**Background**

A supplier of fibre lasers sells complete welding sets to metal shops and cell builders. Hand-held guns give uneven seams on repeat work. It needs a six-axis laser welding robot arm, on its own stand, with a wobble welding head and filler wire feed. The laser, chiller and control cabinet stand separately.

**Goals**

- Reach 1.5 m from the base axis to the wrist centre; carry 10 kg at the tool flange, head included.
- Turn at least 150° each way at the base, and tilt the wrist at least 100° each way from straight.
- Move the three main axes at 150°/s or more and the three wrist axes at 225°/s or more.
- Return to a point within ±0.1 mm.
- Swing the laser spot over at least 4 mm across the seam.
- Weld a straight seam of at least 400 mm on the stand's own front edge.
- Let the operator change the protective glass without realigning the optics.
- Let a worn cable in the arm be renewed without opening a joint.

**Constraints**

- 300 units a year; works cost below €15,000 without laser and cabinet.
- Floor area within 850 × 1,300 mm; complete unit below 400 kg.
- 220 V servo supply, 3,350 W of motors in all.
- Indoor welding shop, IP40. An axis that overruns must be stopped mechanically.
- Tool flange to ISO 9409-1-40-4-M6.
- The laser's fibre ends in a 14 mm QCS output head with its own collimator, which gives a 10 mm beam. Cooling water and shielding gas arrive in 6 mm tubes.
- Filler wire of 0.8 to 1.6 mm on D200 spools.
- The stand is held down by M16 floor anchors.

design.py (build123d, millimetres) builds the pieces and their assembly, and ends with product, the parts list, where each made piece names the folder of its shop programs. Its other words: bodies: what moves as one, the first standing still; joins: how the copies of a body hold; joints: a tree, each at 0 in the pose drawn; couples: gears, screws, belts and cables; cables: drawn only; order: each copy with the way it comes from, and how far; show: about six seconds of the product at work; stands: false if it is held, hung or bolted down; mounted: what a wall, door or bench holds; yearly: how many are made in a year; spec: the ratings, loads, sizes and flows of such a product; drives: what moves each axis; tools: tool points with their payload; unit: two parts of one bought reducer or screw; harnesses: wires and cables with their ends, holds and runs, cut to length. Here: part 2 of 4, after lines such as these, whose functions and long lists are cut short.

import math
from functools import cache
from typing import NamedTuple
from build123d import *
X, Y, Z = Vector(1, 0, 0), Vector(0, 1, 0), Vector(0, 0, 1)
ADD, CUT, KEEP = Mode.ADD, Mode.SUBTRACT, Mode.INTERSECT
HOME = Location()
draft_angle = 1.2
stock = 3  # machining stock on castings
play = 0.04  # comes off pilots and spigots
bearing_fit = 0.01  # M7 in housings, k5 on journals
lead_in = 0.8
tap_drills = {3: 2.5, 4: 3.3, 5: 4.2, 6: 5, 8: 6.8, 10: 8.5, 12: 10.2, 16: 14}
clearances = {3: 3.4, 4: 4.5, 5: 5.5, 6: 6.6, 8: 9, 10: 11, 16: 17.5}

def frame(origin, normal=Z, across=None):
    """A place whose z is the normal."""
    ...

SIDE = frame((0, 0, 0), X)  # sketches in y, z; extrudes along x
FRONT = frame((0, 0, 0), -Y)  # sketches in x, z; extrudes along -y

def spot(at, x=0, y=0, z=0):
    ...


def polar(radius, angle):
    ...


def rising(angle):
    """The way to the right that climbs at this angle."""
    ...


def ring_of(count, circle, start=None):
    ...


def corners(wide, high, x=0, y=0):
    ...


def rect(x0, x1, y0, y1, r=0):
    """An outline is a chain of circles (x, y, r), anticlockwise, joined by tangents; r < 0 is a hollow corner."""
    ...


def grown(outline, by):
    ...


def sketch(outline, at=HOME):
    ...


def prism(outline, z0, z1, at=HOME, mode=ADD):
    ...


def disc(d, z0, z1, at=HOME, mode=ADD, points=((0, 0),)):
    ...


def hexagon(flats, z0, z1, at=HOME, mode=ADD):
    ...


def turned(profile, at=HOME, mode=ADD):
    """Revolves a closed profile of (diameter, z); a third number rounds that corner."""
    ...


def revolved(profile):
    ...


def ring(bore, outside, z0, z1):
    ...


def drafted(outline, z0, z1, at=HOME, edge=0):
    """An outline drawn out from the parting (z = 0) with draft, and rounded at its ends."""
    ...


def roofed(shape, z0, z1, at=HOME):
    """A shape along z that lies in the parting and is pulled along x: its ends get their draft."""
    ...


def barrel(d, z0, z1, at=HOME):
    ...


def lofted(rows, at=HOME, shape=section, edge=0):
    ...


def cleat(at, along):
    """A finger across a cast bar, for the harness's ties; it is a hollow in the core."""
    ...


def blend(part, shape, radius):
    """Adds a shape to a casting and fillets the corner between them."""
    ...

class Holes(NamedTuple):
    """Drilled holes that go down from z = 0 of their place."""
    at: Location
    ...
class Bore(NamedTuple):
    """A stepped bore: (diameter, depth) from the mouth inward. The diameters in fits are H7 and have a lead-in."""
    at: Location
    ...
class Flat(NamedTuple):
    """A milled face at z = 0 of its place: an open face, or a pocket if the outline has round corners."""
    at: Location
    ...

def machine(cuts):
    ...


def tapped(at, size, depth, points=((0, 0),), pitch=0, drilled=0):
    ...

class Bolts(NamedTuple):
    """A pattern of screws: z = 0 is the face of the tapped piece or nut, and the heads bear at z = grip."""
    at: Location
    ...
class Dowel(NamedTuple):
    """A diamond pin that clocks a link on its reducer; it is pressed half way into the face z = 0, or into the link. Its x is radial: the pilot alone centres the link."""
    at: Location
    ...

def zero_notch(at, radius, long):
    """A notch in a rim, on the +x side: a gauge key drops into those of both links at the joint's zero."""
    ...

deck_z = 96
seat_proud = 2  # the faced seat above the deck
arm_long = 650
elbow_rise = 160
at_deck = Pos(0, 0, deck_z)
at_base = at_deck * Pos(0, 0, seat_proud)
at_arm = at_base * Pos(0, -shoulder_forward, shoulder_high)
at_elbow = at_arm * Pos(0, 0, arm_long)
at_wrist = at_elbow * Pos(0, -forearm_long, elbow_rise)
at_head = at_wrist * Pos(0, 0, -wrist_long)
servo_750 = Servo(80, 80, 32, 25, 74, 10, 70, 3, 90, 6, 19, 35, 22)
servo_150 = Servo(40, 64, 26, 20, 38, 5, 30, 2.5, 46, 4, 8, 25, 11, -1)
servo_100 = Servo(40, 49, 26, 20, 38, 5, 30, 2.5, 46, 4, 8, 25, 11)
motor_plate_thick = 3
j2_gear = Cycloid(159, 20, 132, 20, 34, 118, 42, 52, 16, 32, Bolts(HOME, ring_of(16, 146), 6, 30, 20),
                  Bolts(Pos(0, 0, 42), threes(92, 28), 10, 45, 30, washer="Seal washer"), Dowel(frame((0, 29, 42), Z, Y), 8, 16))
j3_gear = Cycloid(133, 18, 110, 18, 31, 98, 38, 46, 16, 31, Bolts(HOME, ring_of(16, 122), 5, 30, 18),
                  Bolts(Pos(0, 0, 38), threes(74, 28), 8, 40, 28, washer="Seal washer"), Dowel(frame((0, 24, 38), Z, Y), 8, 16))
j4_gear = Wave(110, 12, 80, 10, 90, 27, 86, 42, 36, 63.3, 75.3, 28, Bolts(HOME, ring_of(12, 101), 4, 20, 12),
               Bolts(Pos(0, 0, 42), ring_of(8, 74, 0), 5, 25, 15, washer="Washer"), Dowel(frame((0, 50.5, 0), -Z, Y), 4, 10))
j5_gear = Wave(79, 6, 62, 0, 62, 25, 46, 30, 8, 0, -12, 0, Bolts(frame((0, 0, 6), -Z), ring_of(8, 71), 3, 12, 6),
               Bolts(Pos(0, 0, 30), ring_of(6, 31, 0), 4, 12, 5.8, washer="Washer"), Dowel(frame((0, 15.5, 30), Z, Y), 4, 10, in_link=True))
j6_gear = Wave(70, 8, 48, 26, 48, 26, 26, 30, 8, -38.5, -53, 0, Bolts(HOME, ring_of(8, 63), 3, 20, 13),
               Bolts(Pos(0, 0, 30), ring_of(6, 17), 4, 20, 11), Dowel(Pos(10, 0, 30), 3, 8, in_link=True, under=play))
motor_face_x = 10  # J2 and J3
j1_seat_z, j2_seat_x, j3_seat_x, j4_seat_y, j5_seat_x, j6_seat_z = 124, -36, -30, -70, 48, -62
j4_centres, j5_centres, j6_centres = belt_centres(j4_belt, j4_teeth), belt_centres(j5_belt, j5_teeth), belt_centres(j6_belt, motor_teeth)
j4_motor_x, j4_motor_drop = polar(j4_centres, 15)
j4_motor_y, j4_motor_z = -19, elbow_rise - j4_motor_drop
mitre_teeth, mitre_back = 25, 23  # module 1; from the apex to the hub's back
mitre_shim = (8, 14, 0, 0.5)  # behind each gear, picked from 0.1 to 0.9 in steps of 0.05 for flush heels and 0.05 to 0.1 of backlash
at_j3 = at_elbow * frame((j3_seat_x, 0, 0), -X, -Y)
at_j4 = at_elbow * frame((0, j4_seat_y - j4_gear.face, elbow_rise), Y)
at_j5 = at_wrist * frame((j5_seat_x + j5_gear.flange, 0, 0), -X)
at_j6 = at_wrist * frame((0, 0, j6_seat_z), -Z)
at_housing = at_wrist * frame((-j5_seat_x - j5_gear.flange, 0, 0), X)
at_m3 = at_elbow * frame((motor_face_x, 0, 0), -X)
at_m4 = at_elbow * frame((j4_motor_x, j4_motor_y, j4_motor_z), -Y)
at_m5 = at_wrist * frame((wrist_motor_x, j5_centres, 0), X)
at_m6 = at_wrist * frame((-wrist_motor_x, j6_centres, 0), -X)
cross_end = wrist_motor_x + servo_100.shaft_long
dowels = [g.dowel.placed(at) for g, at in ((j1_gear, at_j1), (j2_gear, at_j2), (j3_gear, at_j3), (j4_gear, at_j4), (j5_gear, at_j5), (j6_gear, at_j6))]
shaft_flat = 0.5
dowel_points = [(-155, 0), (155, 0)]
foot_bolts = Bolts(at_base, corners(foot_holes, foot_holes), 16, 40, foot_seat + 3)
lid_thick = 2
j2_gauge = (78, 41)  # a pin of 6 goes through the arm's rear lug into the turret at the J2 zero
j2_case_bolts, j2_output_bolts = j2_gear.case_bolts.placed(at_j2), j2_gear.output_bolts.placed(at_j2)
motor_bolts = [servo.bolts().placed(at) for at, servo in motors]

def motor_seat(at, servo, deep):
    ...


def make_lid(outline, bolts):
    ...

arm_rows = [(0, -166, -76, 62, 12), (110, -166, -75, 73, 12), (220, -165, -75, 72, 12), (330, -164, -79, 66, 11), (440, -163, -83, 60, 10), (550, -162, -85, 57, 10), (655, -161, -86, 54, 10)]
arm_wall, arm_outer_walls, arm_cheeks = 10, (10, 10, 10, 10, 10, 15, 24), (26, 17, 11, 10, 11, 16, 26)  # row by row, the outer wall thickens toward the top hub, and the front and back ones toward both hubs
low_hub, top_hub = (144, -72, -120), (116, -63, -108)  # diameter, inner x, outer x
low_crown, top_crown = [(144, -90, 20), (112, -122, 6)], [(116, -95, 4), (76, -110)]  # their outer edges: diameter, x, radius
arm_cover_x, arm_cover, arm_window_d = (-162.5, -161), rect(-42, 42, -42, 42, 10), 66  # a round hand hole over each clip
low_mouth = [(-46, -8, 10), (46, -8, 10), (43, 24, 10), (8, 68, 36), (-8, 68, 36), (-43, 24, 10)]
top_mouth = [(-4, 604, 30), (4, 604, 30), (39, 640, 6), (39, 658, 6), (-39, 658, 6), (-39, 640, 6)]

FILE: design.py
clip_seat_x, clip_z, clip_reach = -112, (210, 390), 25  # far from the joints, so that the conduit flexes on a large radius
conduit_d = 28
j3_gauge_r = 84  # a pin of 6 goes through the lugs of elbow and arm at the J3 zero

j3_case_bolts, j3_output_bolts = j3_gear.case_bolts.placed(at_j3), j3_gear.output_bolts.placed(at_j3)
arm_cover_bolts = [Bolts(at_arm * frame((x, 0, z), -X), corners(68, 68), 4, 8, lid_thick, True) for x, z in zip(arm_cover_x, clip_z)]


def clip_bolt(at):
    return Bolts(at, [(clip_reach, 0)], 6, 12, 3)


arm_clips = [clip_bolt(at_arm * frame((clip_seat_x, 0, z), -X)) for z in clip_z]
arm_earth = Bolts(arm_clips[0].at * Pos(-clip_reach, 0), [(0, 0)], 4, 10, 1.5)
drain_places = [frame((low_hub[2], 0, 0), -X), frame((top_hub[2], 0, arm_long), -X)]  # grease drains

arm_cuts = {
    "shoulder drain": tapped(drain_places[0], 8, 12, pitch=1, drilled=54),
    "elbow drain": tapped(drain_places[1], 8, 12, pitch=1, drilled=51),
    "shoulder dowel": dowels[1].hole(at_arm, "jig"),
    "elbow dowel": dowels[2].hole(at_arm, "jig"),
    "J2 gauge hole": Holes(frame((low_hub[1], *j2_gauge), X), [(0, 0)], 6, 25, kind="jig"),
    "J3 gauge hole": Holes(frame((top_hub[1], 0, arm_long - j3_gauge_r), X), [(0, 0)], 6, 10, kind="jig"),
    "shoulder face": Flat(frame((low_hub[1], 0, 0), X), rect(-108, 118, -75, 106)),
    "elbow face": Flat(frame((top_hub[1], 0, arm_long), X), rect(-60, 60, -100, 60)),
    "shoulder seat": Bore(frame((low_hub[1], 0, 0), X), [(j2_gear.output, 6)], (j2_gear.output,)),
    "elbow seat": Bore(frame((top_hub[1], 0, arm_long), X), [(j3_gear.output, 5)], (j3_gear.output,)),
    "shoulder counterbores": j2_output_bolts.sunk(at_arm, 18),
    "shoulder holes": j2_output_bolts.clear(at_arm),
    "elbow counterbores": j3_output_bolts.sunk(at_arm, 18),
    "elbow holes": j3_output_bolts.clear(at_arm),
    **{f"cover seat {k + 1}": Flat(at_arm.inverse() * b.at, grown(arm_cover, 1)) for k, b in enumerate(arm_cover_bolts)},
    **{f"cover screws {k + 1}": b.tapped(at_arm, arm_wall) for k, b in enumerate(arm_cover_bolts)},
    **{f"clip seat {k + 1}": Flat(at_arm.inverse() * b.at, rect(-32, 32, -9, 9, 8.5), 5) for k, b in enumerate(arm_clips)},
    **{f"clip screw {k + 1}": b.tapped(at_arm) for k, b in enumerate(arm_clips)},
    "earth screw": arm_earth.tapped(at_arm),
}


def scoop(outline, lean):
    """Cuts a slope whose two halves fall away from the parting."""
    for side in (-1, 1):
        extrude(sketch(outline, FRONT), 100, dir=(math.sin(math.radians(lean)), side * math.cos(math.radians(lean)), 0), mode=CUT)


def hub(size, crown, z):
    d, inner, outer = size
    return roofed(revolved([(0, inner + 6), (d, inner + 6), *crown, (0, outer - 2)]), outer - 1, inner + 4, frame((0, 0, z), X))


@cache
def arm_blank():
    with BuildPart() as part:
        add(lofted(arm_rows))
        scoop([(-220, -10), (-112, -10), (-192, 150), (-220, 150)], 9)
        scoop([(-220, 565), (-195, 565), (-95, 665), (-220, 665)], 6)
        add(hub(low_hub, low_crown, 0))
        add(hub(top_hub, top_crown, arm_long))
        add(drafted(rect(-96, -67.5, 58, 104, 4), 0, 104, FRONT, 1))  # lugs that meet the J2 buffer
        add(drafted(rect(-96, -67.5, 14, 72, 4), -114, 0, FRONT, 1))
        add(drafted(rect(-90, top_hub[1] + 2, arm_long - 98, arm_long - 69, 2), -22, 8, FRONT, 1))  # J3 stop and zero lug
    return part.part


@cache
def arm_core():
    outward = frame((0, 0, 0), X)
    with BuildPart() as part:
        add(lofted([(z, x0 + outer, x1 - arm_wall, half - cheek, r) for (z, x0, x1, half, r), outer, cheek in zip(arm_rows, arm_outer_walls, arm_cheeks)]))
        prism([(-60, 130, 0), (-60, 470, 0), (-116, 596, 8), (-180, 550, 0), (-180, 165, 0), (-124, 70, 6)], -90, 90, FRONT, KEEP)  # the inner wall ramps up to each hub
        for mouth, floor in ((low_mouth, low_hub[2]), (top_mouth, top_hub[2])):
            with BuildPart(mode=Mode.PRIVATE) as window:
                prism(mouth, -201, floor + 1)
            add(roofed(window.part, -200, 0, outward))
        for z in clip_z:
            add(barrel(arm_window_d, -200, -140, frame((0, 0, z), X)))
            prism(rect(-31.5, 31.5, z - 8, z + 8, 7.5), clip_seat_x - stock, -70, outward, CUT)  # rib under the conduit clip and the earth screw
    return part.part


def make_upper_arm():
    with BuildPart() as part:
        add(arm_blank())
        add(arm_core(), mode=CUT)
        machine(arm_cuts)
    return part.part


def make_arm_cover():
    return make_lid(arm_cover, arm_cover_bolts[0])


# ---------------------------------------------------------------- elbow

elbow_d, elbow_left, elbow_right = 152, -60, 48
elbow_front, elbow_back = -105, 110
# -y, half the width, half the height, corner radius of the J4 housing
housing_rows = [(-113, 58, 60, 24), (-56, 61, 64, 32), (0, 63.5, 66.5, 38), (54, 62.5, 64.5, 51), (108, 61.5, 61.5, 60.5)]
web_rows = [(10, -56, 44, 70, 12, 70), (45, -56, 44, 66, 14, 68), (80, -56, 44, 64, 18, 72), (115, -56, 45, 66, 22, 83), (150, -56, 46, 72, 24, 99)]  # z, x from and to, back, corner radius, front
wing = [(-144, 93, 6), (-46, 93, 6), (-46, 198, 6), (-106, 160, 44)]
wing_front, wing_back = -30, 96
wing_lid = [(-142, 96, 6), (-72, 96, 6), (-72, 196, 6), (-106, 160, 42)]
wing_window = [(-126, 113, 10), (-88, 113, 10), (-88, 180, 10), (-106, 160, 30)]
rear_lid = rect(-57, 57, -59, 59, 23)
pad_x, pad = 65, rect(-60, 104, 88, 182, 7)  # under the J4 motor's cover
motor_cover_high, motor_cover_wall = 72, 2.5
# J3 stops: hardened pull dowels, pressed deep into bosses with retaining compound; their polyurethane jackets meet the arm's lug 2 degrees past the range, and give 8
j3_buffer_r, j3_buffer_angle, stop_pin, stop_jacket, stop_pin_boss, pin_boss_end = 90, 17, (20, 48), (46, 22), 20, 104.5
elbow_post, post_d = (13, 62), 10  # the harnesses are tied to this; a driver passes it to each J4 screw
elbow_cleats = [(*elbow_post, elbow_rise), (*elbow_post, elbow_rise - 13)]
j4_way_d, j4_back_d = 60, 86  # the pulley passes the first; the wall is back-faced to the second for the screws

j3_mouth = frame((elbow_left, 0, 0), -X)
j4_mouth = frame((0, elbow_front, elbow_rise), -Y)
j3_buffers = [frame((elbow_left, *polar(j3_buffer_r, angle)), -X) for angle in (j3_buffer_angle, 180 - j3_buffer_angle)]
conduit_lean, conduit_boss_x, conduit_boss_z = 28, -120, 90  # the conduit leaves the junction box leaning outward
at_conduit_boss = FRONT * Pos(conduit_boss_x, conduit_boss_z) * Rot(0, 0, -conduit_lean)
at_elbow_conduit = frame((conduit_boss_x, 6, conduit_boss_z), rising(-90 - conduit_lean), Y)
at_elbow_gland = frame((20, 86, 96.8), -Z)
at_j3_nipple = frame((-9.5, 0, 0), (0, 1, -1)) * Pos(0, 0, elbow_d / 2)
j4_case_bolts, j4_output_bolts = j4_gear.case_bolts.placed(at_j4), j4_gear.output_bolts.placed(at_j4)
wing_lid_bolts = Bolts(at_elbow * frame((0, wing_front, 0), -Y), [p[:2] for p in wing_lid[:3]] + [(-131.5, 185.5)], 4, 10, lid_thick, True)
rear_lid_bolts = Bolts(at_elbow * frame((0, elbow_back, elbow_rise), Y), corners(90, 94), 4, 10, lid_thick, True)
at_pad = at_elbow * frame((pad_x, 0, 0), X)
bracket_bolts = Bolts(at_pad, corners(22, 56, 12, j4_motor_z), 4, 10, motor_plate_thick)
motor_cover_bolts = Bolts(at_pad, [p[:2] for p in pad], 4, 10, 3)
at_clip_pad = Pos(50, 56, 229)
swivel = (34, 39, 20)  # the process sleeve turns in its holder, so that the wrist's twist spreads up to the mast: ring, housing, width
elbow_clip = clip_bolt(at_elbow * at_clip_pad * Rot(0, 0, 180))

elbow_cuts = {
    "left face": Flat(j3_mouth, rect(-115, 115, -78, 115, 11), 6),
    "J3 seat": Bore(j3_mouth, [(j3_gear.outside + 3, j3_seat_x - elbow_left), (j3_gear.pilot, 53)], (j3_gear.pilot,)),
    "J3 screws": j3_case_bolts.tapped(at_elbow),
    **{f"stop pin seat {k + 1}": Holes(at, [(0, 0)], stop_pin[0], stop_pin[1] + 0.5, kind="ream") for k, at in enumerate(j3_buffers)},
    "J3 gauge hole": Holes(j3_mouth, [(0, j3_gauge_r)], 6, 19, kind="ream"),
    "J3 index": Holes(j3_mouth, [(-72, 0)], 3, 1),
    "pad": Flat(at_elbow.inverse() * at_pad, rect(-65, 110, 80, 190)),
    "J3 motor face": Bore(frame((motor_face_x + stock, 0, 0), X), [(114, stock)], above=3),
    "J3 motor seat": motor_seat(at_elbow.inverse() * at_m3, servo_750, 22),
    "J3 motor screws": motor_bolts[2].tapped(at_elbow),
    "bracket screws": bracket_bolts.tapped(at_elbow),
    "cover screws": motor_cover_bolts.tapped(at_elbow),
    "rear face": Flat(at_elbow.inverse() * rear_lid_bolts.at, rect(-62, 62, -64, 64)),
    "rear lid screws": rear_lid_bolts.tapped(at_elbow),
    "front face": Flat(j4_mouth, rect(-64, 64, -64, 64)),
    "J4 seat": Bore(j4_mouth, [(j4_gear.outside + 2, j4_seat_y - elbow_front - 4), (j4_gear.output, j4_seat_y - elbow_front), (j4_way_d, 53)], (j4_gear.output,)),
    "J4 holes": j4_output_bolts.clear(at_elbow, back=True),
    "J4 zero": zero_notch(j4_mouth, 58.5, 6),
    "junction lid face": Flat(frame((0, wing_front, 0), -Y), rect(-165, -65, 62, 218, 11), 5),
    "junction lid screws": wing_lid_bolts.tapped(at_elbow),
    "conduit seat": Bore(at_elbow_conduit, [(44, 0)], above=18),
    "conduit thread": tapped(at_elbow_conduit, 32, 14, pitch=1.5, drilled=28),
    "clip seat": Flat(at_clip_pad, rect(-50, 10, -70, 25)),
    "clip screw": elbow_clip.tapped(at_elbow),
    "gland thread": tapped(at_elbow_gland, 16, 14, pitch=1.5),
    "grease way": tapped(at_j3_nipple, 6, 8, drilled=23),
}


def housing_section(half_wide, half_high, r):
    return rect(-half_wide, half_wide, elbow_rise - half_high, elbow_rise + half_high, r)


@cache
def elbow_blank():
    with BuildPart() as part:
        add([lofted(rows, FRONT, housing_section) for rows in (housing_rows[:3], housing_rows[2:])])
        blend(part, lofted(web_rows), 10)
        blend(part, roofed(revolved([(0, elbow_left - 6), (elbow_d, elbow_left - 6), (elbow_d, elbow_right + 1, 6), (0, elbow_right + 1)]), elbow_left - 4, elbow_right + 0.5, SIDE), 6)
        add(drafted(wing, 0, stock - wing_front, FRONT))
        add(drafted(wing, -wing_back, 0, FRONT, 3))
        add(drafted(rect(-20, 20, -2, 22, 2), -28, 16, at_conduit_boss, 1))  # boss for the conduit's gland
        add(drafted(rect(36, pad_x + 4.5, 85, 185, 4), -105, 61, FRONT))
        add(drafted(rect(12, 54, 205, 233, 4), -72, 6, FRONT, 2))  # pad for the sleeve's holder
        add(drafted(rect(elbow_left - 3.5, -42, -96, -70, 3), -10, 10, FRONT, 1))  # zero lug
        for at in j3_buffers:
            _, y, z = at.position
            add(drafted(rect(elbow_left - 5, 2, z - stop_pin_boss, z + stop_pin_boss, 7), *sorted((0, -math.copysign(pin_boss_end, y))), FRONT, 3))
    return part.part


@cache
def elbow_core():
    seat, bore = j4_gear.outside + 2 - 2 * stock, j4_way_d - 2 * stock
    step = elbow_front - j4_seat_y + 4 + stock
    with BuildPart() as part:
        add(lofted([(-100, 51, 53, 20), (-48, 53, 57, 28), (4, 54, 59, 38), (54, 54, 57, 48)], FRONT, housing_section, 2.5))
        prism([(-132, 107, 9), (-72, 107, 9), (-72, 186, 9), (-106, 160, 35)], 8 - wing_back, -wing_front - 12, FRONT)
        prism(rect(8, 86, 122, 190, 12), -75, -30, SIDE)
        add(drafted(wing_window, 0, 60, FRONT))
        add(drafted(housing_section(48, 50, 28), -45, 0, frame((0, 95, 0), -Y)))
        turned([(0, -56), (bore, -56), (bore, step), (seat, step, 3), (seat, stock), (seat - 2, 35), (0, 35)], j4_mouth)
        prism(rect(-50, -29, 111, 177, 6), 20, pad_x + 8, SIDE)  # the belt's window
        prism(rect(44, 92, 144, 168, 8), 30, pad_x + 8, SIDE)  # the motor leads' window
        add(drafted(rect(pad_x + 2, pad_x + 35, 104, 181, 3), -98, 56, FRONT))
        prism(rect(-46, 35, elbow_d / 2 + 2, 135, 8), -55, 48, FRONT)  # the web is hollow
        prism(rect(-34, 20, -10, 10, 2), -27, 15, at_conduit_boss, CUT)  # the gland's boss goes on inside
        disc(post_d, 70, 230, mode=CUT, points=[elbow_post])
        for at, along in zip(elbow_cleats, (Y, X)):
            cleat(at, along)
    return part.part


@cache
def elbow_barrel_core():
    seat, pilot = j3_gear.outside + 3 - 2 * stock, j3_gear.pilot - 2 * stock
    step, floor, face = j3_seat_x - stock, elbow_left + 53 - stock, motor_face_x + stock
    return roofed(revolved([(0, -95), (seat, -95), (seat, step, 3), (pilot, step), (pilot, floor, 3), (30, floor), (30, face), (126, face, 4), (128, 80), (0, 80)]), -94, 79, SIDE)


def make_elbow():
    with BuildPart() as part:
        add(elbow_blank())
        add([elbow_core(), elbow_barrel_core()], mode=CUT)
        machine(elbow_cuts)
        disc(j4_back_d, 0, 6, frame((0, j4_seat_y + j4_output_bolts.seat(), elbow_rise), Y), CUT)
    return part.part


stop_pin_vent, puller_thread, puller_deep = 0.2, 10, 28  # ISO 8735


def make_stop_pin():
    """A flat along it lets air and spare compound out of the blind seat; its outer end takes a puller."""
    d, long = stop_pin[0], stop_pin[1] + stop_jacket[1]
    with BuildPart() as part:
        add(make_dowel(d + 0.02, long))
        prism(rect(d / 2 - stop_pin_vent, d, -d / 2, d / 2), 0, long, mode=CUT)
        disc(tap_drills[puller_thread], long - puller_deep, long, mode=CUT)
    return part.part


jacket_bore = stop_pin[0] + 0.1  # room for the adhesive
elbow_buffer_profile = [(jacket_bore + 1, stop_jacket[1]), (stop_jacket[0] - 3, stop_jacket[1]), (stop_jacket[0], stop_jacket[1] - 1.5), (stop_jacket[0], 1.5), (stop_jacket[0] - 3, 0),
                        (jacket_bore + 1, 0), (jacket_bore, 0.5), (jacket_bore, stop_jacket[1] - 0.5)]


def make_elbow_buffer():
    return revolved(elbow_buffer_profile)


def make_junction_lid():
    return make_lid(wing_lid, wing_lid_bolts)


def make_rear_lid():
    return make_lid(rear_lid, rear_lid_bolts)


bracket_half, bracket_foot, bracket_leg, bracket_bend, tension = 36, 50, 26, 3, 3
bracket_back = pad_x - j4_motor_x


def make_j4_bracket():
    """The motor's face is z = 0; it slides in the slots to tension the belt."""
    t, r, x = motor_plate_thick, bracket_bend, bracket_back
    with BuildPart() as part:
        prism([(x, -bracket_foot, 0), (x + t, -bracket_foot, 0), (x + t + r, -r, -r), (bracket_leg, 0, 0), (bracket_leg, t, 0), (x + t + r, -r, r + t)], -bracket_half, bracket_half, FRONT)
        with BuildSketch():
            SlotCenterToCenter(tension, servo_150.pilot + 0.4)
            with Locations(*[(x, -y) for x, y in servo_150.bolts().points]):
                SlotCenterToCenter(tension, clearances[4])
        extrude(amount=t, mode=CUT)
        bracket_bolts.clear(at_m4).cut()
    return part.part


def motor_cover_outline():
    """The pad's outline, fluted at its corners for the screws."""
    outline = []
    for (x, y, r), (c, n) in zip(pad, ((1, 0), (0, 1), (-1, 0), (0, -1))):
        outline += [(x + u * c - v * n, y + u * n + v * c, bend) for u, v, bend in ((5.5 - r, 10.5, 5.5), (0, 0, -5), (10.5, 5.5 - r, 5.5))]
    return outline


def motor_cover_outside():
    with BuildPart() as part:
        add(drafted(motor_cover_outline(), 0, motor_cover_high, edge=3))
        add(drafted(grown(pad, -0.5), 0, motor_cover_bolts.grip))
        motor_cover_bolts.clear(at_pad).cut()
    return part.part


def motor_cover_room():
    return drafted(grown(motor_cover_outline(), -motor_cover_wall), 0, motor_cover_high - motor_cover_wall, edge=1)


def make_j4_motor_cover():
    with BuildPart() as part:
        add(motor_cover_outside())
        add(motor_cover_room(), mode=CUT)
    return part.part


# ---------------------------------------------------------------- forearm

neck_end, neck_flange_d, neck_flange_thick, neck_skirt, neck_bore = 563, 122, 24, 5, 38
j4_collar = (48, 3)  # the cable tube is shut in by this
forearm_half, fork_half, fork_deep = 58, 41.5, 68
cheek = [(0, 0, 45), (140, 0, 53), (290, 0, 54), (140, 0, 53)]  # length
# y, half the width, half the height, corner radius
forearm_rows = [(80, 46, 42, 24), (145, 52, 55, 30), (210, 55, 61, 33), (275, 56, 62, 35), (340, 55, 58, 39), (405, 49, 50, 43), (470, 44.5, 44.5, 42), (544, 44, 44, 42)]
forearm_room = [(90, 34, 37, 18), (150, 37, 48, 20), (215, 38, 54, 22), (280, 40, 55, 25), (345, 44, 51, 32), (410, 42, 43, 36), (470, 38, 38, 36), (538, 37, 37, 35)]
side_window = [(110, -16, 18), (290, 0, 34), (110, 16, 18)]
motor_plate, motor_plate_holes = rect(-25, 25, -45, 45, 6), corners(30, 79)
cover_high, cover_wall, cover_inset, cover_lean, cover_dome = 17, 4.5, 1.5, 20, 24  # the flank leans in from the rim, and a large radius turns it into the crown
cover_relief = (44, 13)  # milled from the rim over each pulley: 2.3 clear of the screw heads, 4 of the flanges
cover_scallop, cover_boss = 10, 18
forearm_post = (11, 314)

neck_face = frame((0, neck_end, 0), Y)
j5_gauge = (0, 35.5)  # under the left cover, a pin of 3 goes through housing and ear into the wrist at the J5 zero
j5_case_bolts, j5_output_bolts = j5_gear.case_bolts.placed(at_j5), j5_gear.output_bolts.placed(at_j5)
housing_bolts = j5_gear.case_bolts.placed(at_housing)
cheek_faces = [frame((side * forearm_half, 0, 0), side * X) for side in (1, -1)]
cover_bolts = [Bolts(at_wrist * at, [(y, side * z) for y, z in ((36, 39), (183, 45), (305, 43)) for side in (1, -1)], 4, 16, 7) for at in cheek_faces]
wrist_plate_bolts = [Bolts(at, motor_plate_holes, 4, 10, motor_plate_thick) for at in (at_m5, at_m6)]

forearm_cuts = {
    **{f"{side} face": Flat(at, rect(-48, 415, -58, 58)) for side, at in zip(("right", "left"), cheek_faces)},
    **{f"{side} ear": Bore(at, [(j5_gear.outside + 2, forearm_half - j5_seat_x), (j5_gear.body, 19)], (j5_gear.body,)) for side, at in zip(("right", "left"), cheek_faces)},
    **{f"J{k + 5} plate seat": Flat(at_wrist.inverse() * b.at, rect(-28, 28, -46, 46, 6.5), 22) for k, b in enumerate(wrist_plate_bolts)},
    **{f"J{k + 5} plate screws": b.tapped(at_wrist) for k, b in enumerate(wrist_plate_bolts)},
    **{f"cover screws {k + 1}": b.tapped(at_wrist) for k, b in enumerate(cover_bolts)},
    "reducer screws": j5_case_bolts.tapped(at_wrist, j5_seat_x - fork_half),
    "housing screws": housing_bolts.tapped(at_wrist, j5_seat_x - fork_half),
    "neck face": Flat(neck_face, rect(-63, 63, -63, 63)),
    "neck seat": Bore(neck_face, [(j4_gear.outside, neck_skirt), (j4_gear.pilot + 2, neck_skirt + j4_gear.back + 0.5), (j4_collar[0], neck_skirt + j4_gear.back + j4_collar[1])], (j4_gear.outside,)),
    "neck screws": j4_case_bolts.tapped(at_wrist),
    "neck dowel": dowels[3].hole(at_wrist),
    "J4 zero": zero_notch(neck_face, 58.5, 6),
    "J5 gauge hole": Holes(frame((-j5_seat_x, 0, 0), -X), [j5_gauge], 3, 8, kind="ream"),
}


def slab(outline, half):
    """An outline in y, z across the forearm, with draft from z = 0."""
    with BuildPart() as part:
        prism([(z, -y, r) for y, z, r in outline], -half - 1, half + 1)
    return roofed(part.part, -half, half, frame((0, 0, 0), X, Z))


@cache
def forearm_blank():
    with BuildPart() as part:
        add(lofted([(-y, -wide, wide, high, r) for y, wide, high, r in forearm_rows], FRONT))
        blend(part, slab(cheek, forearm_half + 3.5), 6)
        blend(part, barrel(neck_flange_d, -neck_flange_thick, 3.5, frame((0, neck_end, 0), Y, Z)), 2.5)
        for side in (-1, 1):
            loft([sketch(grown(rect(-fork_half, fork_half, -70, fork_deep, 8), by), Pos(0, 0, side * z)) for z, by in ((0, 0), (60, 1.3))], ruled=True, mode=CUT)
    return part.part


@cache
def forearm_core():
    with BuildPart() as part:
        add(lofted([(-y, -wide, wide, high, r) for y, wide, high, r in forearm_room], FRONT, edge=4))
        for at in (at_m5, at_m6):  # ledges for the motor plates
            for low, high in ((-60, -30), (30, 60)):
                prism(rect(-24, 24, low, high), -13, 10, at_wrist.inverse() * at, CUT)
        add(slab(side_window, forearm_half + 30))
        add(barrel(neck_bore, -30, 0, frame((0, neck_end, 0), Y, Z)))
        add(barrel(j4_gear.pilot + 2 - 2 * stock, stock - neck_skirt - j4_gear.back, 45, frame((0, neck_end, 0), Y, Z)))
        disc(post_d, -70, 70, mode=CUT, points=[forearm_post])
        cleat((*forearm_post, 0), Y)
    return part.part


def make_forearm():
    with BuildPart() as part:
        add(forearm_blank())
        add(forearm_core(), mode=CUT)
        machine(forearm_cuts)
    return part.part


# z = 0 is the reducer's cover, and the collar lies in the forearm
j4_tube_profile = [(25, j4_collar[1]), (j4_collar[0] - 0.1, j4_collar[1]), (j4_collar[0] - 0.1, 0), (26, 0), (26, -91), (25, -92), (23.5, -92), (21, -90), (21, 1)]
at_j4_tube = at_j4 * frame((0, 0, -j4_gear.back), -Z)


def make_j4_tube():
    return revolved(j4_tube_profile)


side_cover_cuts = {
    "sealing face": Flat(frame((0, 0, 0), -Z), rect(-48, 348, -58, 58)),
    **{f"pulley relief {k + 1}": Bore(frame((x, 0, cover_high - cover_wall), -Z), [(cover_relief[0], cover_relief[1] + cover_wall - cover_high)], above=2)
       for k, x in enumerate((0, j6_centres, j5_centres))},
    "counterbores": cover_bolts[0].sunk(cover_bolts[0].at, cover_high - cover_bolts[0].grip)._replace(d=cover_scallop),
    "screw holes": cover_bolts[0].clear(cover_bolts[0].at),
}


def cover_crown(wall):
    """The domed cheek from its parting, 2 under the rim; with a wall, the room inside it."""
    with BuildPart() as part:
        face = sketch(grown(cheek, -cover_inset - wall / math.cos(math.radians(cover_lean))), Pos(0, 0, -2)).face()
        extrude(face if face.normal_at().Z > 0 else -face, cover_high + 2 - wall, taper=cover_lean)
        fillet(part.edges().group_by(Axis.Z)[-1], cover_dome - wall)
    return part.part


@cache
def side_cover_blank():
    return cover_crown(0)


@cache
def side_cover_core():
    with BuildPart() as part:
        add(cover_crown(cover_wall))
        extrude(part.faces().sort_by(Axis.Z)[0], 20, taper=draft_angle)
        for p in cover_bolts[0].points:
            turned([(0, -2), (cover_boss, -2), (cover_boss + 1.5, cover_high), (0, cover_high)], Pos(*p), CUT)
    return part.part


def make_side_cover():
    with BuildPart() as part:
        add(side_cover_blank())
        add(side_cover_core(), mode=CUT)
        machine(side_cover_cuts)
    return part.part


def make_motor_plate():
    with BuildPart() as part:
        prism(motor_plate, 0, motor_plate_thick)
        with BuildSketch():
            Circle(servo_100.pilot / 2 + 0.2)
            with Locations(*motor_plate_holes):
                SlotCenterToCenter(tension, clearances[4])
        extrude(amount=motor_plate_thick, mode=CUT)
        servo_100.bolts().clear().cut()
    return part.part


# ---------------------------------------------------------------- wrist

wrist_d, wrist_half, hand_d = 79, 40, 76
support_bearing, cross_bearing = (35, 47, 7), (8, 16, 5)  # 6807 and 688
# The crossed roller alone locates the wrist: the 6807 slides in its H7 seat with 1 of room, and its housing finds its own centre before it is screwed down
support_journal, support_seat, cross_seat = support_bearing[0] + bearing_fit, support_bearing[1], cross_bearing[1] - bearing_fit
support_float, housing_spigot = 1, j5_gear.body - 0.4
support_z, housing_long = 14, 28
# The 688 at the gear is pressed in and takes its thrust; the one at the pulley slides, and a wave spring preloads both with 20 N.
# The end screw clamps pulley, inner rings and spacer against the collar, so its pull passes no ball; the shaft ends short for this
cross_slide, cross_short, spring_room = cross_bearing[1] + bearing_fit, 0.4, 1
wave_spring = (12.2, 15.8, 0.2, 1.7)  # bore, outside, strip, free height
# 40 cm3 of NLGI 0 gear grease, renewed yearly: it enters under the mitre gears and leaves at the top plug, whose hole also shows their teeth for shimming
at_j6_nipple, at_sight_plug = frame((0, hand_d / 2, -27), Y), Pos(-11, 0, wrist_d / 2)
sight_plug = (12, 10)

j6_case_bolts, j6_output_bolts = j6_gear.case_bolts.placed(at_j6), j6_gear.output_bolts.placed(at_j6)
wrist_faces = {"left": frame((-wrist_half, 0, 0), -X), "right": frame((wrist_half, 0, 0), X), "lower": frame((0, 0, j6_seat_z), -Z)}

wrist_cuts = {
    **{f"{side} face": Flat(at, rect(-41, 41, -41, 41)) for side, at in wrist_faces.items()},
    "bearing seat": Bore(wrist_faces["left"], [(support_seat, support_bearing[2] + support_float), (42, 59)], (support_seat,)),
    "J5 seat": Bore(wrist_faces["right"], [(j5_gear.body + 3, 13), (j5_gear.output, 16)], (j5_gear.output,)),
    "J5 holes": j5_output_bolts.clear(at_wrist, back=True),
    "J5 dowel": dowels[4].hole(at_wrist),
    "J5 gauge hole": Holes(wrist_faces["left"], [j5_gauge], 3, 6, kind="ream"),
    "J6 seat": Bore(wrist_faces["lower"], [(j6_gear.pilot, j6_gear.back + 1), (30, 52)], (j6_gear.pilot,)),
    "J6 screws": j6_case_bolts.tapped(at_wrist),
    "grease way": tapped(at_j6_nipple, 6, 8, drilled=25),
    "sight hole": tapped(at_sight_plug, sight_plug[0], 13, pitch=1.5, drilled=21),
}


@cache
def wrist_blank():
    with BuildPart() as part:
        add(barrel(wrist_d, -wrist_half - stock, wrist_half + stock, SIDE))
        blend(part, barrel(hand_d, j6_seat_z - stock, 0, frame((0, 0, 0), Z, Y)), 3)
    return part.part


@cache
def wrist_core():
    with BuildPart() as part:
        add(roofed(revolved([(0, -71), (34, -71), (34, 15, 4), (0, 15)]), -70, 30, SIDE))
        add(roofed(revolved([(0, -91), (42, -91), (42, -38, 3), (22, -38), (22, 0), (0, 0)]), -90, 10, frame((0, 0, 0), Z, Y)))
    return part.part


def make_wrist_body():
    with BuildPart() as part:
        add(wrist_blank())
        add(wrist_core(), mode=CUT)
        machine(wrist_cuts)
    return part.part


housing_profile = [(16.6, housing_long), (29, housing_long), (30, housing_long - 0.5), (30, 22), (34, 22), (support_journal, 21), (support_journal, support_z), (38.5, support_z), (38.5, 12), (housing_spigot - 1, 12), (housing_spigot, 11.5),
                   (housing_spigot, j5_gear.flange), (j5_gear.outside, j5_gear.flange), (j5_gear.outside, 0), (16.6, 0), (cross_slide, 0.3), (cross_slide, 5 + spring_room), (14, 5 + spring_room),
                   (14, housing_long - 5), (cross_seat, housing_long - 5), (cross_seat, housing_long - 0.3)]
housing_cuts = {"screw holes": j5_gear.case_bolts.clear(), "gauge way": Holes(Rot(180, 0, 0), [j5_gauge], 4, j5_gear.flange + 1)}


def make_bearing_housing():
    with BuildPart() as part:
        turned(housing_profile)
        machine(housing_cuts)
    return part.part


cross_tip, cross_collar = cross_end - cross_short, mitre_back + mitre_shim[3]
cross_profile = [(0, cross_tip), (7.4, cross_tip), (8, cross_tip - 0.3), (8, mitre_back + 3), (10.4, mitre_back + 3), (10.4, cross_collar), (7.98, cross_collar), (7.98, 10.3), (7.4, 10), (0, 10)]
cross_cuts = {
    "gear flat": Flat(frame((4 - shaft_flat, 0, 0), X), rect(-9, 9, mitre_back - 7.5, mitre_back - 0.5, 3.2), 1),
    "pulley flat": Flat(frame((4 - shaft_flat, 0, 0), X), rect(-9, 9, cross_end - 8, cross_end + 1, 3.2), 1),
    "end screw": tapped(Pos(0, 0, cross_tip), 3, 6),
}


def make_cross_shaft():
    with BuildPart() as part:
        turned(cross_profile)
        machine(cross_cuts)
    return part.part


def sleeve(bore, outside, long):
    return [(bore + 0.4, long), (outside, long), (outside, 0), (bore + 0.4, 0), (bore, 0.2), (bore, long - 0.2)]


bearing_spacer_profile = sleeve(cross_bearing[0] + 0.1, 10.6, housing_long - 2 * cross_bearing[2])


def make_bearing_spacer():
    return revolved(bearing_spacer_profile)


def make_wave_spring():
    """Three waves and a gap, at its free height about z = 0."""
    bore, outside, strip, free = wave_spring
    strip_section = rect(bore / 2, outside / 2, -strip / 2, strip / 2)
    with BuildPart() as part:
        loft([sketch(strip_section, Rot(0, 0, turn) * Pos(0, 0, polar((free - strip) / 2, 3 * turn)[1]) * FRONT) for turn in range(5, 360, 10)])
    return part.part


lip_seal, cap_long = (32, 50, 7), 38
cap_profile = [(51, cap_long), (55, cap_long), (56, cap_long - 0.5), (56, 20), (70, 20), (hand_d, 15), (hand_d, 0.5), (j6_gear.outside + 1.2, 0.5), (j6_gear.outside + 0.2, 1), (j6_gear.outside + 0.2, j6_gear.flange),
               (49, j6_gear.flange), (49, 28), (44, 28), (44, cap_long - lip_seal[2]), (lip_seal[1], cap_long - lip_seal[2]), (lip_seal[1], cap_long - 1)]
cap_cuts = {"counterbores": j6_gear.case_bolts.sunk(HOME, 7), "screw holes": j6_gear.case_bolts.clear()._replace(depth=6), "J6 zero": zero_notch(frame((0, 0, cap_long), Z, -X), 26.5, 5)}


def make_wrist_cap():
    with BuildPart() as part:
        turned(cap_profile)
        machine(cap_cuts)
    return part.part


# ISO 9409-1-40-4-M6: spigot 50 h8, recess 25 H7, dowel 6 H7; z = 0 is the tool's face
flange_d, flange_recess, flange_circle, flange_thick = 50, 25, 40, 14
at_flange = at_head * Rot(180, 0, 0)
flange_profile = [(flange_recess + 1, 0), (flange_d - 1, 0), (flange_d, -0.5), (flange_d, 0.5 - flange_thick), (flange_d - 1, -flange_thick), (lip_seal[0], -flange_thick), (lip_seal[0], -24.5), (lip_seal[0] - 1.5, -26),
                  (j6_gear.output + 1, -26), (j6_gear.output, -25.5), (j6_gear.output, -23), (0, -23), (0, -12), (flange_recess, -12), (flange_recess, -0.5)]
tool_bolts = Bolts(at_flange, ring_of(4, flange_circle), 6, 20, 8)
tool_dowel = (flange_circle / 2, 0)
flange_cuts = {
    "output holes": j6_output_bolts.clear(at_flange),
    "tool screws": tool_bolts.tapped(at_flange, flange_thick),
    "dowel hole": Holes(HOME, [tool_dowel], 6, 7, kind="ream"),
    "output dowel": Holes(Pos(j6_gear.dowel.at.position.X, 0, -12), [(0, 0)], j6_gear.dowel.d, 12, kind="ream"),
    "J6 zero": zero_notch(Rot(0, 0, 180), 23.5, flange_thick + 0.5),
}


def make_tool_flange():
    with BuildPart() as part:
        turned(flange_profile)
        machine(flange_cuts)
    return part.part


# ---------------------------------------------------------------- welding head

head_half, head_top, head_bottom, head_chamfer = 18, -33, -180, 2.5
mirror_z, handle_angle, handle_half, handle_long = -121, 27, 19, 100
beam_bore, lens_d, lens_thick = 14, 18, 4
lens_seal, lens_seal_gap = (15, 1.5), 1.2  # the O-rings at the optics, and the room that squeezes them by a fifth
drawer_z, drawer_slot = (-144, -159), (28, 11, 30)  # wide, high, deep
drawer_hands, drawer_play, drawer_lean, slot_lead_in = (1, -1), 0.05, 1.2, 0.5  # focus lens, then window
gasket_thick, gasket_gap = 1, 0.8
web_half, tongue_back, tongue_end = 8, 30, -66
wire_bracket_thick, barrel_long, nozzle_long, guide_angle = 8, 42, 50, 65
# The fibre ends in a QCS output head with its own collimator, which gives a beam of 10; the focus is 13 beyond the nozzle, where the wire meets it
plug_d, plug_tip, plug_shoulder, plug_end = 14, 14, 66, 80  # along the handle, from the mirror
# Plug and hose nipples lie in a pocket in the handle's back, and the sleeve begins in the gland on its end: nothing rigid reaches
# beyond 118, so the sleeve has room to bend past the forearm at both ends of J5
handle_room_start, handle_room_half, handle_end_wall = 44, 15.5, 9
handle_room = rect(handle_room_start, handle_long - handle_end_wall, -handle_room_half, handle_room_half, 5.2)
water_ports, water_cross, nipple_long = [(-10.5, -6), (-10.5, 6)], 33, 11  # the water passes beside the plug's seat
wobble_pocket, wobble_wall = rect(-10, 10, 72, 135, 5.2), 5

along_handle = frame((0, 0, mirror_z), rising(handle_angle))
at_handle = along_handle * Pos(0, 0, handle_long)
at_plug_seat = along_handle * Pos(0, 0, handle_room_start)
at_plug_lock = along_handle * frame((head_half, 0, 34), X)
at_water_cross = along_handle * frame((water_ports[0][0], -handle_half, water_cross), -Y)
at_wobble = frame((0, wobble_wall - head_half, 0), Y)
at_gas = frame((0, head_half, -169.5), Y)
at_barrel = Pos(0, 0, head_bottom - wire_bracket_thick)
at_nozzle = at_barrel * Pos(0, 0, -barrel_long)
at_wire_guide = frame((44, 0, head_bottom - 25), rising(guide_angle), Y)
drawer_places = [frame((-head_half, 0, z), -X, -Y) for z in drawer_z]
drawer_bolts = [Bolts(HOME, [(x, 9.5 * hand) for x in (-11, 11)], 3, 10, 5) for hand in drawer_hands]
wobble_bolts = Bolts(frame((0, wobble_wall - head_half, 0), -Y), [(0, -94), (0, -112)], 3, 10, wobble_wall, True)
head_bolts = Bolts(at_head * frame((0, head_half, 0), Y), [(0, 43), (0, 58)], 5, 20, tongue_back - head_half)
bracket_dowel_point = (-11, -10)
bracket_dowel = Dowel(at_head * frame((*bracket_dowel_point, head_bottom), -Z, bracket_dowel_point), 3, 8, under=play)


def on_handle(along, across, r=0):
    c, s = polar(1, handle_angle)
    return along * c - across * s, mirror_z + along * s + across * c, r


def handle_root(side, r=6.5):
    c, s = polar(1, handle_angle)
    across = side * (handle_half + r)
    return on_handle((head_half + r + across * s) / c, across, -r)


head_outline = [*rect(-head_half, head_half, head_bottom, head_top)[:2], handle_root(-1), on_handle(handle_long, -handle_half), on_handle(handle_long, handle_half), handle_root(1), *rect(-head_half, head_half, head_bottom, head_top)[2:]]
head_cuts = {
    "wobble pocket": Flat(at_wobble, wobble_pocket, 2 * head_half - wobble_wall),
    "wobble holes": wobble_bolts.clear(),
    "handle pocket": Flat(frame((0, -handle_room_half, mirror_z), Y, rising(handle_angle)), handle_room, head_half + handle_room_half),
    "bracket dowel": bracket_dowel.placed(at_head.inverse()).seat()._replace(kind="ream"),
    "bracket screws": head_bolts.tapped(at_head),
    "gas inlet": tapped(at_gas, 5, 6, drilled=14),
    "beam way": Holes(frame((0, 0, head_bottom), -Z), [(0, 0)], beam_bore, mirror_z - head_bottom),
    "barrel thread": tapped(frame((0, 0, head_bottom), -Z), 18, 9.5, pitch=1, drilled=11)._replace(kind="flat"),
    **{f"drawer screws {k + 1}": drawer_bolts[k].placed(at).tapped() for k, at in enumerate(drawer_places)},
    "gland thread": tapped(at_handle, 32, handle_end_wall + 6, pitch=1.5)._replace(kind="flat"),
    "collimator way": Holes(at_plug_seat, [(0, 0)], plug_d - 2, handle_room_start),
    "plug seat": Holes(at_plug_seat, [(0, 0)], plug_d, handle_room_start - plug_tip, kind="flat"),
    "plug lock": tapped(at_plug_lock, 4, 13),
    "water ports": tapped(at_plug_seat, 5, 6, water_ports, drilled=handle_room_start - water_cross + 2)._replace(point=118),
    "water cross way": tapped(at_water_cross, 4, 9, drilled=handle_half + water_ports[1][1])._replace(point=118),
}


@cache
def head_blank():
    with BuildPart() as part:
        prism(head_outline, -head_half, head_half, FRONT)
        chamfer(part.faces().filter_by(Axis.Y).edges(), head_chamfer)
    return part.part


def slot_outline(hand):
    """One side leans, a different one in each slot: a drawer fits only its own, and only the right way up."""
    wide, high, _ = drawer_slot
    return [(x - hand * drawer_lean * (y < 0 < hand * x), y, r) for x, y, r in rect(-wide / 2, wide / 2, -high / 2, high / 2, 3.2)]


def make_head_body():
    with BuildPart() as part:
        add(head_blank())
        machine(head_cuts)
        for at, hand in zip(drawer_places, drawer_hands):
            prism(slot_outline(hand), -drawer_slot[2], 0, at, CUT)
            loft([sketch(grown(slot_outline(hand), slot_lead_in + z), at * Pos(0, 0, z)) for z in (-slot_lead_in, 0.5)], ruled=True, mode=CUT)
    return part.part


bracket_disc = [(0, 4), (flange_recess - 1, 4), (flange_recess - play, 3.5), (flange_recess - play, 0), (flange_d + 2, 0), (flange_d + 2, -tool_bolts.grip), (0, -tool_bolts.grip)]
bracket_web = rect(-web_half, web_half, -head_half, tongue_back)
head_bracket_cuts = {
    "flange holes": tool_bolts.clear(at_head, back=True),
    "dowel hole": Holes(HOME, [tool_dowel], 6, 9, kind="ream"),
    "head holes": head_bolts.clear(at_head),
}


def make_head_bracket():
    with BuildPart() as part:
        turned(bracket_disc)
        prism(bracket_web, head_top, -tool_bolts.grip)
        add(ring(flange_d + 2, 70, -tool_bolts.grip - 1, 0), mode=CUT)
        prism(rect(-web_half, web_half, head_half, tongue_back), tongue_end, head_top)
        machine(head_bracket_cuts)
    return part.part


at_lens, at_drawer_seal = (frame((0, side * (drawer_slot[1] / 2 - drawer_play), -head_half), side * Y) for side in (1, -1))
lens_ring, lens_ring_sunk = (14.5, 20, 2.5), 0.3
knob_d, knob_high, knob_stud = 12, 7, 5
lens_top = -lens_ring_sunk - lens_ring[2]
lens_floor = lens_top - lens_thick - lens_seal_gap


def drawer_front(k):
    return rect(-head_half, head_half, *sorted((-7.3 * drawer_hands[k], 13.5 * drawer_hands[k])), 3)


def drawer_tongue(k):
    return grown(slot_outline(drawer_hands[k]), -drawer_play)


def drawer_cuts(k):
    """A ring screws the glass down on one O-ring; a second, under the drawer, seals on the slot's floor."""
    return {
        "screw holes": drawer_bolts[k].clear(),
        "knob thread": tapped(Pos(0, 0, drawer_bolts[k].grip), 3, knob_stud + 1),
        "lens seat": Holes(at_lens, [(0, 0)], lens_d, -lens_floor, kind="flat"),
        "aperture": Holes(at_lens * Pos(0, 0, lens_floor), [(0, 0)], beam_bore, 3.5, kind="flat"),
        "ring thread": tapped(at_lens, lens_ring[1], 3.5, pitch=1, drilled=5.2)._replace(kind="flat"),
        "seal seat": Holes(at_drawer_seal, [(0, 0)], 17.5, lens_seal_gap - drawer_play, kind="flat"),
    }


def make_drawer(k):
    """Its nose stops on the end of the slot, and its front then squeezes the gasket."""
    with BuildPart() as part:
        prism(drawer_tongue(k), -drawer_slot[2], gasket_gap)
        chamfer(part.edges().group_by(Axis.Z)[0], lead_in)
        prism(drawer_front(k), gasket_gap, drawer_bolts[k].grip)
        machine(drawer_cuts(k))
    return part.part


def make_knob():
    return revolved([(0, -knob_stud), (3, -knob_stud), (3, 0), (7, 0), (7, 2), (knob_d, 2), (knob_d, knob_high, 1.5), (0, knob_high)])


def make_drawer_gasket():
    """Its origin is the upper slot's."""
    with BuildPart() as part:
        prism(rect(-17.5, 17.5, drawer_z[1] - drawer_z[0] - 13.5, 13.5, 3), 0, gasket_thick)
        for z, hand, bolts in zip(drawer_z, drawer_hands, drawer_bolts):
            prism(grown(slot_outline(hand), 0.3), 0, gasket_thick, Pos(0, z - drawer_z[0]), CUT)
            disc(clearances[3], 0, gasket_thick, Pos(0, z - drawer_z[0]), CUT, bolts.points)
    return part.part


def make_lens():
    return ring(0, lens_d - 0.05, -lens_thick, 0)


def make_lens_ring():
    bore, outside, thick = lens_ring
    with BuildPart() as part:
        add(ring(bore, outside, 0, thick))
        prism(rect(-9, 9, -0.6, 0.6), thick - 0.8, thick, mode=CUT)
    return part.part


def make_lens_seal():
    with BuildPart() as part:
        Torus(sum(lens_seal) / 2, lens_seal[1] / 2)
    return part.part


def spanner_flats(across, z0, z1):
    return {f"flat {k + 1}": Flat(frame((0, side * across / 2, 0), side * Y, Z), rect(z0, z1, -12, 12, 3.2), 2) for k, side in enumerate((1, -1))}


# Barrel and nozzle follow the cone of the beam at the ends of its wobble, with 0.5 or more to spare
barrel_bore, nozzle_thread, nozzle_mouth, nozzle_way, nozzle_bore = 13.5, 14, (11, 24), (9, 50), 7.5
barrel_profile = [(barrel_bore, 16), (16.6, 16), (18, 15.3), (18, 2.5), (16.4, 2.5), (16.4, 0), (24, 0), (24, -38), (18, -barrel_long), (nozzle_thread, -barrel_long), (nozzle_thread, 15 - barrel_long),
                  (nozzle_thread - 1, 15 - barrel_long), (nozzle_thread - 1, 4)]
barrel_cuts = spanner_flats(22, -16, -6)
# The nozzle screws 3 in or out to set the stand-off, and a thin nut locks it
nozzle_nut, nozzle_top = (nozzle_thread, 18, 5), 10
nozzle_profile = [(nozzle_mouth[0], nozzle_top), (nozzle_thread - 1.3, nozzle_top), (nozzle_thread, nozzle_top - 0.7), (nozzle_thread, -9), (12.6, -9), (12.6, -11.5), (15, -11.5), (15, -36), (9.5, -nozzle_long),
                  (nozzle_bore, -nozzle_long), (nozzle_bore, nozzle_top - nozzle_way[1] - 0.3), (nozzle_way[0], nozzle_top - nozzle_way[1]), (nozzle_way[0], nozzle_top - nozzle_mouth[1])]
nozzle_cuts = spanner_flats(13, -22, -14)


def make_barrel():
    with BuildPart() as part:
        turned(barrel_profile)
        machine(barrel_cuts)
    return part.part


def make_nozzle():
    with BuildPart() as part:
        turned(nozzle_profile)
        machine(nozzle_cuts)
    return part.part


# To aim the wire, the holder swivels and slides 2 each way under its screw, and the bent guide is turned in its thread and locked by its nut
wire_bracket_half, holder_half, guide_nut = 14.5, 7, (8, 13, 4)
holder_outline, holder_pivot = rect(-8, 25, -12, 0, 1.5), (16, -6)
holder_slot = rect(holder_pivot[0] - 4.75, holder_pivot[0] + 4.75, holder_pivot[1] - 2.75, holder_pivot[1] + 2.75, 2.7)
holder_bolt = Bolts(frame(spot(at_wire_guide, holder_half, *holder_pivot), -Y), [(0, 0)], 5, 25, 2 * holder_half + 1, washer="Washer")
holder_cuts = {"slot": Flat(SIDE * Pos(0, 0, -holder_half - 0.5), holder_slot, 2 * holder_half + 0.5), "guide thread": tapped(HOME, 8, 15)}
pivot_x, _, pivot_z = holder_bolt.at.position
wire_bracket_plate = rect(-head_half, pivot_x + 8, head_bottom - wire_bracket_thick, head_bottom)
wire_bracket_outline = [wire_bracket_plate[0], (pivot_x - 13.5, head_bottom - wire_bracket_thick - 5.5, -5.5), (pivot_x - 3, pivot_z - 3, 5), (pivot_x + 3, pivot_z - 3, 5), *wire_bracket_plate[2:]]
wire_bracket_cuts = {
    "barrel hole": Holes(Pos(0, 0, head_bottom), [(0, 0)], 18.5, wire_bracket_thick + 1),
    "dowel hole": bracket_dowel.hole(at_head, "jig"),
    "holder screw": holder_bolt.tapped(wall=wire_bracket_half - holder_half),
}


def make_wire_bracket():
    with BuildPart() as part:
        prism(wire_bracket_plate, -holder_half, wire_bracket_half, FRONT)
        prism(wire_bracket_outline, -wire_bracket_half, -holder_half, FRONT)
        machine(wire_bracket_cuts)
    return part.part


def make_guide_holder():
    with BuildPart() as part:
        prism(holder_outline, -holder_half, holder_half, SIDE)
        machine(holder_cuts)
    return part.part


def make_wire_guide():
    with BuildPart() as part:
        with BuildLine(Plane(SIDE)):
            FilletPolyline((0, -12), (0, -46), (1.5, -79), radius=60)
        with BuildSketch(Plane.XY.offset(-12)):
            Circle(2.2)
            Circle(0.8, mode=CUT)
        sweep()
        hexagon(12, 8, 14)
        turned([(0, -12), (8, -12), (8, 9), (11, 9), (11, 30), (8, 38), (0, 38)])
        disc(1.6, -12, 38, mode=CUT)
    return part.part


def make_fibre_plug():
    d = plug_d - play
    return revolved([(0, plug_tip), (d - 1, plug_tip), (d, plug_tip + 0.5), (d, plug_shoulder - 0.5), (d - 1, plug_shoulder), (0, plug_shoulder)])


def make_fibre_boot():
    return revolved([(0, plug_shoulder), (10, plug_shoulder), (7, plug_end), (0, plug_end)])


def make_hose_nipple():
    with BuildPart() as part:
        turned([(0, -4), (5, -4), (5, 3), (4.2, 3), (4.2, 7), (5, 7), (3.8, nipple_long), (0, nipple_long)])
        hexagon(6, 0, 3)
        disc(3, -4, nipple_long, mode=CUT)
    return part.part


wobble_mouth = frame((0, head_half + 10, -114), rising(handle_angle), Y)
gas_mouth = Rot(0, 0, -50) * frame((14, 0, 9), X)


def make_wobble_motor():
    """The galvanometer's shaft lies along the head, so its mirror swings the spot along y, across wire and seam: 5 wide for 1.1 degrees each way."""
    (x0, top, r), (x1, _, _) = grown(wobble_pocket, -0.05)[:2]
    deep = 2 * head_half - wobble_wall
    at_mirror = frame((0, 0, mirror_z), rising(handle_angle / 2 - 45), Y)
    with BuildPart() as part:
        disc(6, mirror_z - 6, -100)
        disc(40, -1, 20, at_mirror, CUT)
        prism(rect(-7, 7, -13, 13, 5), -1.6, 0, at_mirror)
        prism(rect(x0 - r, x1 + r, top - r, 105, r), 0, deep, at_wobble)
        prism(rect(-5, 5, 100, 117, 2), 0, 4.5, at_wobble)
        prism(grown(wobble_pocket, 5), deep, deep + 3, at_wobble)  # lid, with its gasket
        prism(rect(-7.5, 6, -6, 6, 1), -12, 0, wobble_mouth)
        wobble_bolts.tapped().cut()
    return part.part


def make_gas_fitting():
    with BuildPart() as part:
        disc(5, -4, 0)
        hexagon(8, 0, 3)
        disc(9, 3, 13)
        disc(10.5, -19, 0, gas_mouth)
        disc(2.5, -4, 9, mode=CUT)
        disc(4, -16, 0, gas_mouth, CUT)
    return part.part


# ---------------------------------------------------------------- plinth

plinth_wide, plinth_front, plinth_back = 720, -510, 640  # depth
rail, rail_wall, rail_r = 80, 5, 8
deck_thick, deck_land = deck_z - rail, 1
tie_y = (-200, 200)
beam_long, beam_deep, beam_high, beam_wall, beam_r, beam_front = 765, 260, 140, 8, 12, -520
beam_cap_thick = 6
beam_holes = [(side * x, z) for side in (-1, 1) for x, z in ((345, 36), (345, -27), (283, 5))]
anchor_points = [(-260, -120), (260, -120), (-260, 520), (100, 520)]  # for the site's M16 floor anchors, beside the rails
anchor_sleeve = (20, 32)  # under each, from deck to floor
seat_outline = rect(-190, 190, *tie_y, 10)  # let into the deck and welded to both ties; it is faced and drilled after welding
seat_thick, seat_raw = deck_thick + seat_proud, 20
seat_island = 50  # half of what stays unfaced under the base's hollow
plinth_long, plinth_mid = plinth_back - plinth_front, (plinth_back + plinth_front) / 2
at_beam = Pos(0, beam_front + beam_deep / 2, deck_z + beam_high / 2)

seat_cuts = {
    "drain holes": Holes(Pos(0, 0, seat_raw - seat_thick), corners(60, 60), 8, seat_raw + 1),
    "base screws": foot_bolts.tapped(at_base, seat_thick),
    "dowel holes": Holes(HOME, dowel_points, 10, 10, kind="ream"),
}
beam_cuts = {"fixture holes": tapped(frame((0, -beam_deep / 2, 0), -Y), 12, beam_wall + 4, beam_holes)}


def box_tube(long, wide, high, wall, r):
    outline = rect(-wide / 2, wide / 2, -high / 2, high / 2, r)
    prism(outline, -long / 2, long / 2, SIDE)
    prism(grown(outline, -wall), -long / 2, long / 2, SIDE, CUT)


def make_rail(long):
    """Mitred at both ends; its long side looks to -y."""
    with BuildPart() as part:
        box_tube(long, rail, rail, rail_wall, rail_r)
        prism([(-long / 2 - 1, -rail / 2 - 1), (long / 2 + 1, -rail / 2 - 1), (long / 2 - rail - 1, rail / 2 + 1), (rail + 1 - long / 2, rail / 2 + 1)], -rail, rail, mode=KEEP)
    return part.part


def make_plinth_tie():
    with BuildPart() as part:
        box_tube(plinth_wide - 2 * rail, rail, rail, rail_wall, rail_r)
    return part.part


def make_deck():
    with BuildPart() as part:
        prism(rect(deck_land - plinth_wide / 2, plinth_wide / 2 - deck_land, plinth_front + deck_land, plinth_back - deck_land, 10), -deck_thick, 0)
        disc(18, -deck_thick, 0, mode=CUT, points=anchor_points)
        prism(grown(seat_outline, 0.5), -deck_thick, 0, Pos(0, 0.5), CUT)  # the seat plate is laid against the window's front edge
    return part.part


def make_seat_plate():
    with BuildPart() as part:
        prism(seat_outline, -seat_thick, 0)
        prism(corners(2 * seat_island, 2 * seat_island), 0, seat_raw - seat_thick)
        machine(seat_cuts)
    return part.part


def make_anchor_sleeve():
    return ring(*anchor_sleeve, 0, rail)


def make_beam():
    with BuildPart() as part:
        box_tube(beam_long - 2 * beam_cap_thick, beam_deep, beam_high, beam_wall, beam_r)
        machine(beam_cuts)
    return part.part


def make_beam_cap():
    with BuildPart() as part:
        prism(grown(rect(-beam_deep / 2, beam_deep / 2, -beam_high / 2, beam_high / 2, beam_r), -4), 0, beam_cap_thick)
    return part.part


# ---------------------------------------------------------------- wire feeder

feeder_wide, feeder_high, feeder_seam = 204, 252, 226
feeder_deep, feeder_floor, feeder_sheet = 370, 10, 1
feeder_outline = rect(-feeder_wide / 2, feeder_wide / 2, -feeder_deep / 2, feeder_deep / 2, 4)
feeder_feet = corners(feeder_wide - 60, feeder_deep - 60)
post_y, post_wide, post_high, pressure_knob_d, knob_seat = -150, 26, 50, 40, (9, 56)
release_x, release_foot, release_high = -57, 19, 76
# The wire runs off the underside of the spool, between two rolls and out at the front
filler_x, filler_z, bulkhead_x, roll_d, roll_wide = 3, 50, -34, 30, 12
spool_size, spool_barrel, spool_y, spool_z = (50.5, 200, 55), 95, 62, 118  # D200 to ISO 544: bore, outside, width
spool_pin, spool_pin_d = (44.5, 0), 10  # the brake's driving pin, to ISO 544
door_opening, door_lap, door_window_d = rect(-168, 168, 16, 220, 6), 3, 150
hinge_y, hinge_half, latch_y = 174, 90, -148
panel_size = (72, 80, 2)

at_feeder = at_deck * Pos(257, 435, 0)
at_spool = frame((filler_x, spool_y, spool_z), X)
roll_places = [frame((filler_x, post_y, filler_z + side * roll_d / 2), X) for side in (-1, 1)]
at_door = frame((feeder_wide / 2, 0, 0), X)
at_feeder_front = frame((0, -feeder_deep / 2, 0), -Y)
at_panel = at_feeder_front * Pos(59, 58)
at_panel_face = at_panel * Pos(0, 0, panel_size[2])
at_post = Pos(filler_x, post_y, feeder_high)
feeder_outlet = at_feeder_front * Pos(filler_x, filler_z, 20)
dial_point, socket_point, bush_d = (-16, -24), (20, -26), 10
feeder_socket = at_panel_face * Pos(*socket_point, 8)
at_hinge = at_door * Pos(hinge_y, spool_z)
at_knob = FRONT * Pos(*knob_seat, 20)


class Fixing(NamedTuple):
    """The feeder's own screws through a sheet that lies under z = 0; they are drawn with the part that they hold"""
    at: Location
    points: list
    sheet: float

    def screws(self):
        disc(4, -self.sheet, 0, self.at, points=self.points)
        disc(7, -self.sheet - 2.5, -self.sheet, self.at, points=self.points)

    def holes(self, part_at=HOME):
        disc(4, -self.sheet, 0, part_at * self.at, CUT, self.points)


motor_fixing = Fixing(frame((0, 0, bulkhead_x - 2 - filler_x), -Z, X), corners(44, 28), 2)
spindle_fixing = Fixing(Pos(0, 0, bulkhead_x - filler_x), ring_of(3, 55), 2)
lid_fixing = Fixing(frame((bulkhead_x, 0, feeder_seam - 10), X), [(-100, 0), (100, 0)], 2)
post_fixing, block_fixing = Fixing(HOME, [(0, -13), (0, 13)], 1.5), Fixing(HOME, [(-100, 0), (-25, 0)], 1.5)
panel_fixing = Fixing(HOME, corners(60, 40, 0, 12), feeder_sheet)
leaf_fixings = [Fixing(Pos(x, 0, z), [(0, -60), (0, 60)], feeder_sheet) for x, z in ((-12, feeder_sheet), (3.5, 0))]  # on the door, on the case


def make_feeder_case():
    with BuildPart() as part:
        prism(feeder_outline, feeder_floor, feeder_seam)
        prism(grown(feeder_outline, -feeder_sheet), feeder_floor + feeder_sheet, feeder_seam, mode=CUT)
        prism(rect(bulkhead_x - 2, bulkhead_x, -feeder_deep / 2, feeder_deep / 2), feeder_floor, feeder_seam)
        prism(door_opening, -feeder_sheet, 0, at_door, CUT)
        with BuildSketch(Plane(frame((-feeder_wide / 2, -90, 90), X))):  # vents beside the motor
            with GridLocations(60, 10, 2, 7):
                SlotOverall(50, 4)
        extrude(amount=feeder_sheet, mode=CUT)
        disc(10.2, -45, 0, roll_places[0], CUT)
        disc(8, -25, 0, feeder_outlet, CUT)
        disc(bush_d, -feeder_sheet, 0, at_panel, CUT, [dial_point, socket_point])
        for fixing, at in ((motor_fixing, roll_places[0]), (spindle_fixing, at_spool), (lid_fixing, HOME), (panel_fixing, at_panel), (leaf_fixings[1], at_hinge)):
            fixing.holes(at)
    return part.part


def make_feeder_lid():
    with BuildPart() as part:
        prism(feeder_outline, feeder_seam, feeder_high)
        fillet(part.edges().group_by(Axis.Z)[-1], 2)
        prism(grown(feeder_outline, -feeder_sheet), feeder_seam, feeder_high - 1.5, mode=CUT)
        prism(rect(bulkhead_x, bulkhead_x + feeder_sheet, -115, 115), feeder_seam - 20, feeder_high - 1)
        lid_fixing.screws()
        prism(rect(-3.05, 3.05, -6.05, 6.05), -2, 0, at_post, CUT)
        for fixing in (post_fixing, block_fixing):
            fixing.holes(at_post)
    return part.part


def make_feeder_door():
    with BuildPart() as part:
        prism(grown(door_opening, door_lap), 0, feeder_sheet)
        disc(door_window_d, 0, feeder_sheet, mode=CUT, points=[(spool_y, spool_z)])
        disc(16, 0, feeder_sheet, mode=CUT, points=[(latch_y, spool_z)])
        leaf_fixings[0].holes(Pos(hinge_y, spool_z))
    return part.part


def make_door_window():
    return revolved([(0, -2), (door_window_d + 12, -2), (door_window_d + 12, 0), (door_window_d, 0), (door_window_d, feeder_sheet), (0, feeder_sheet)])


def make_door_hinge():
    with BuildPart() as part:
        disc(6, -hinge_half, hinge_half, FRONT, points=[(0, 3.5)])
        prism(rect(-18, 0, -hinge_half, hinge_half), feeder_sheet, feeder_sheet + 1.5)
        prism(rect(0, 7, -hinge_half, hinge_half), 0, 1.5)
        for fixing in leaf_fixings:
            fixing.screws()
    return part.part
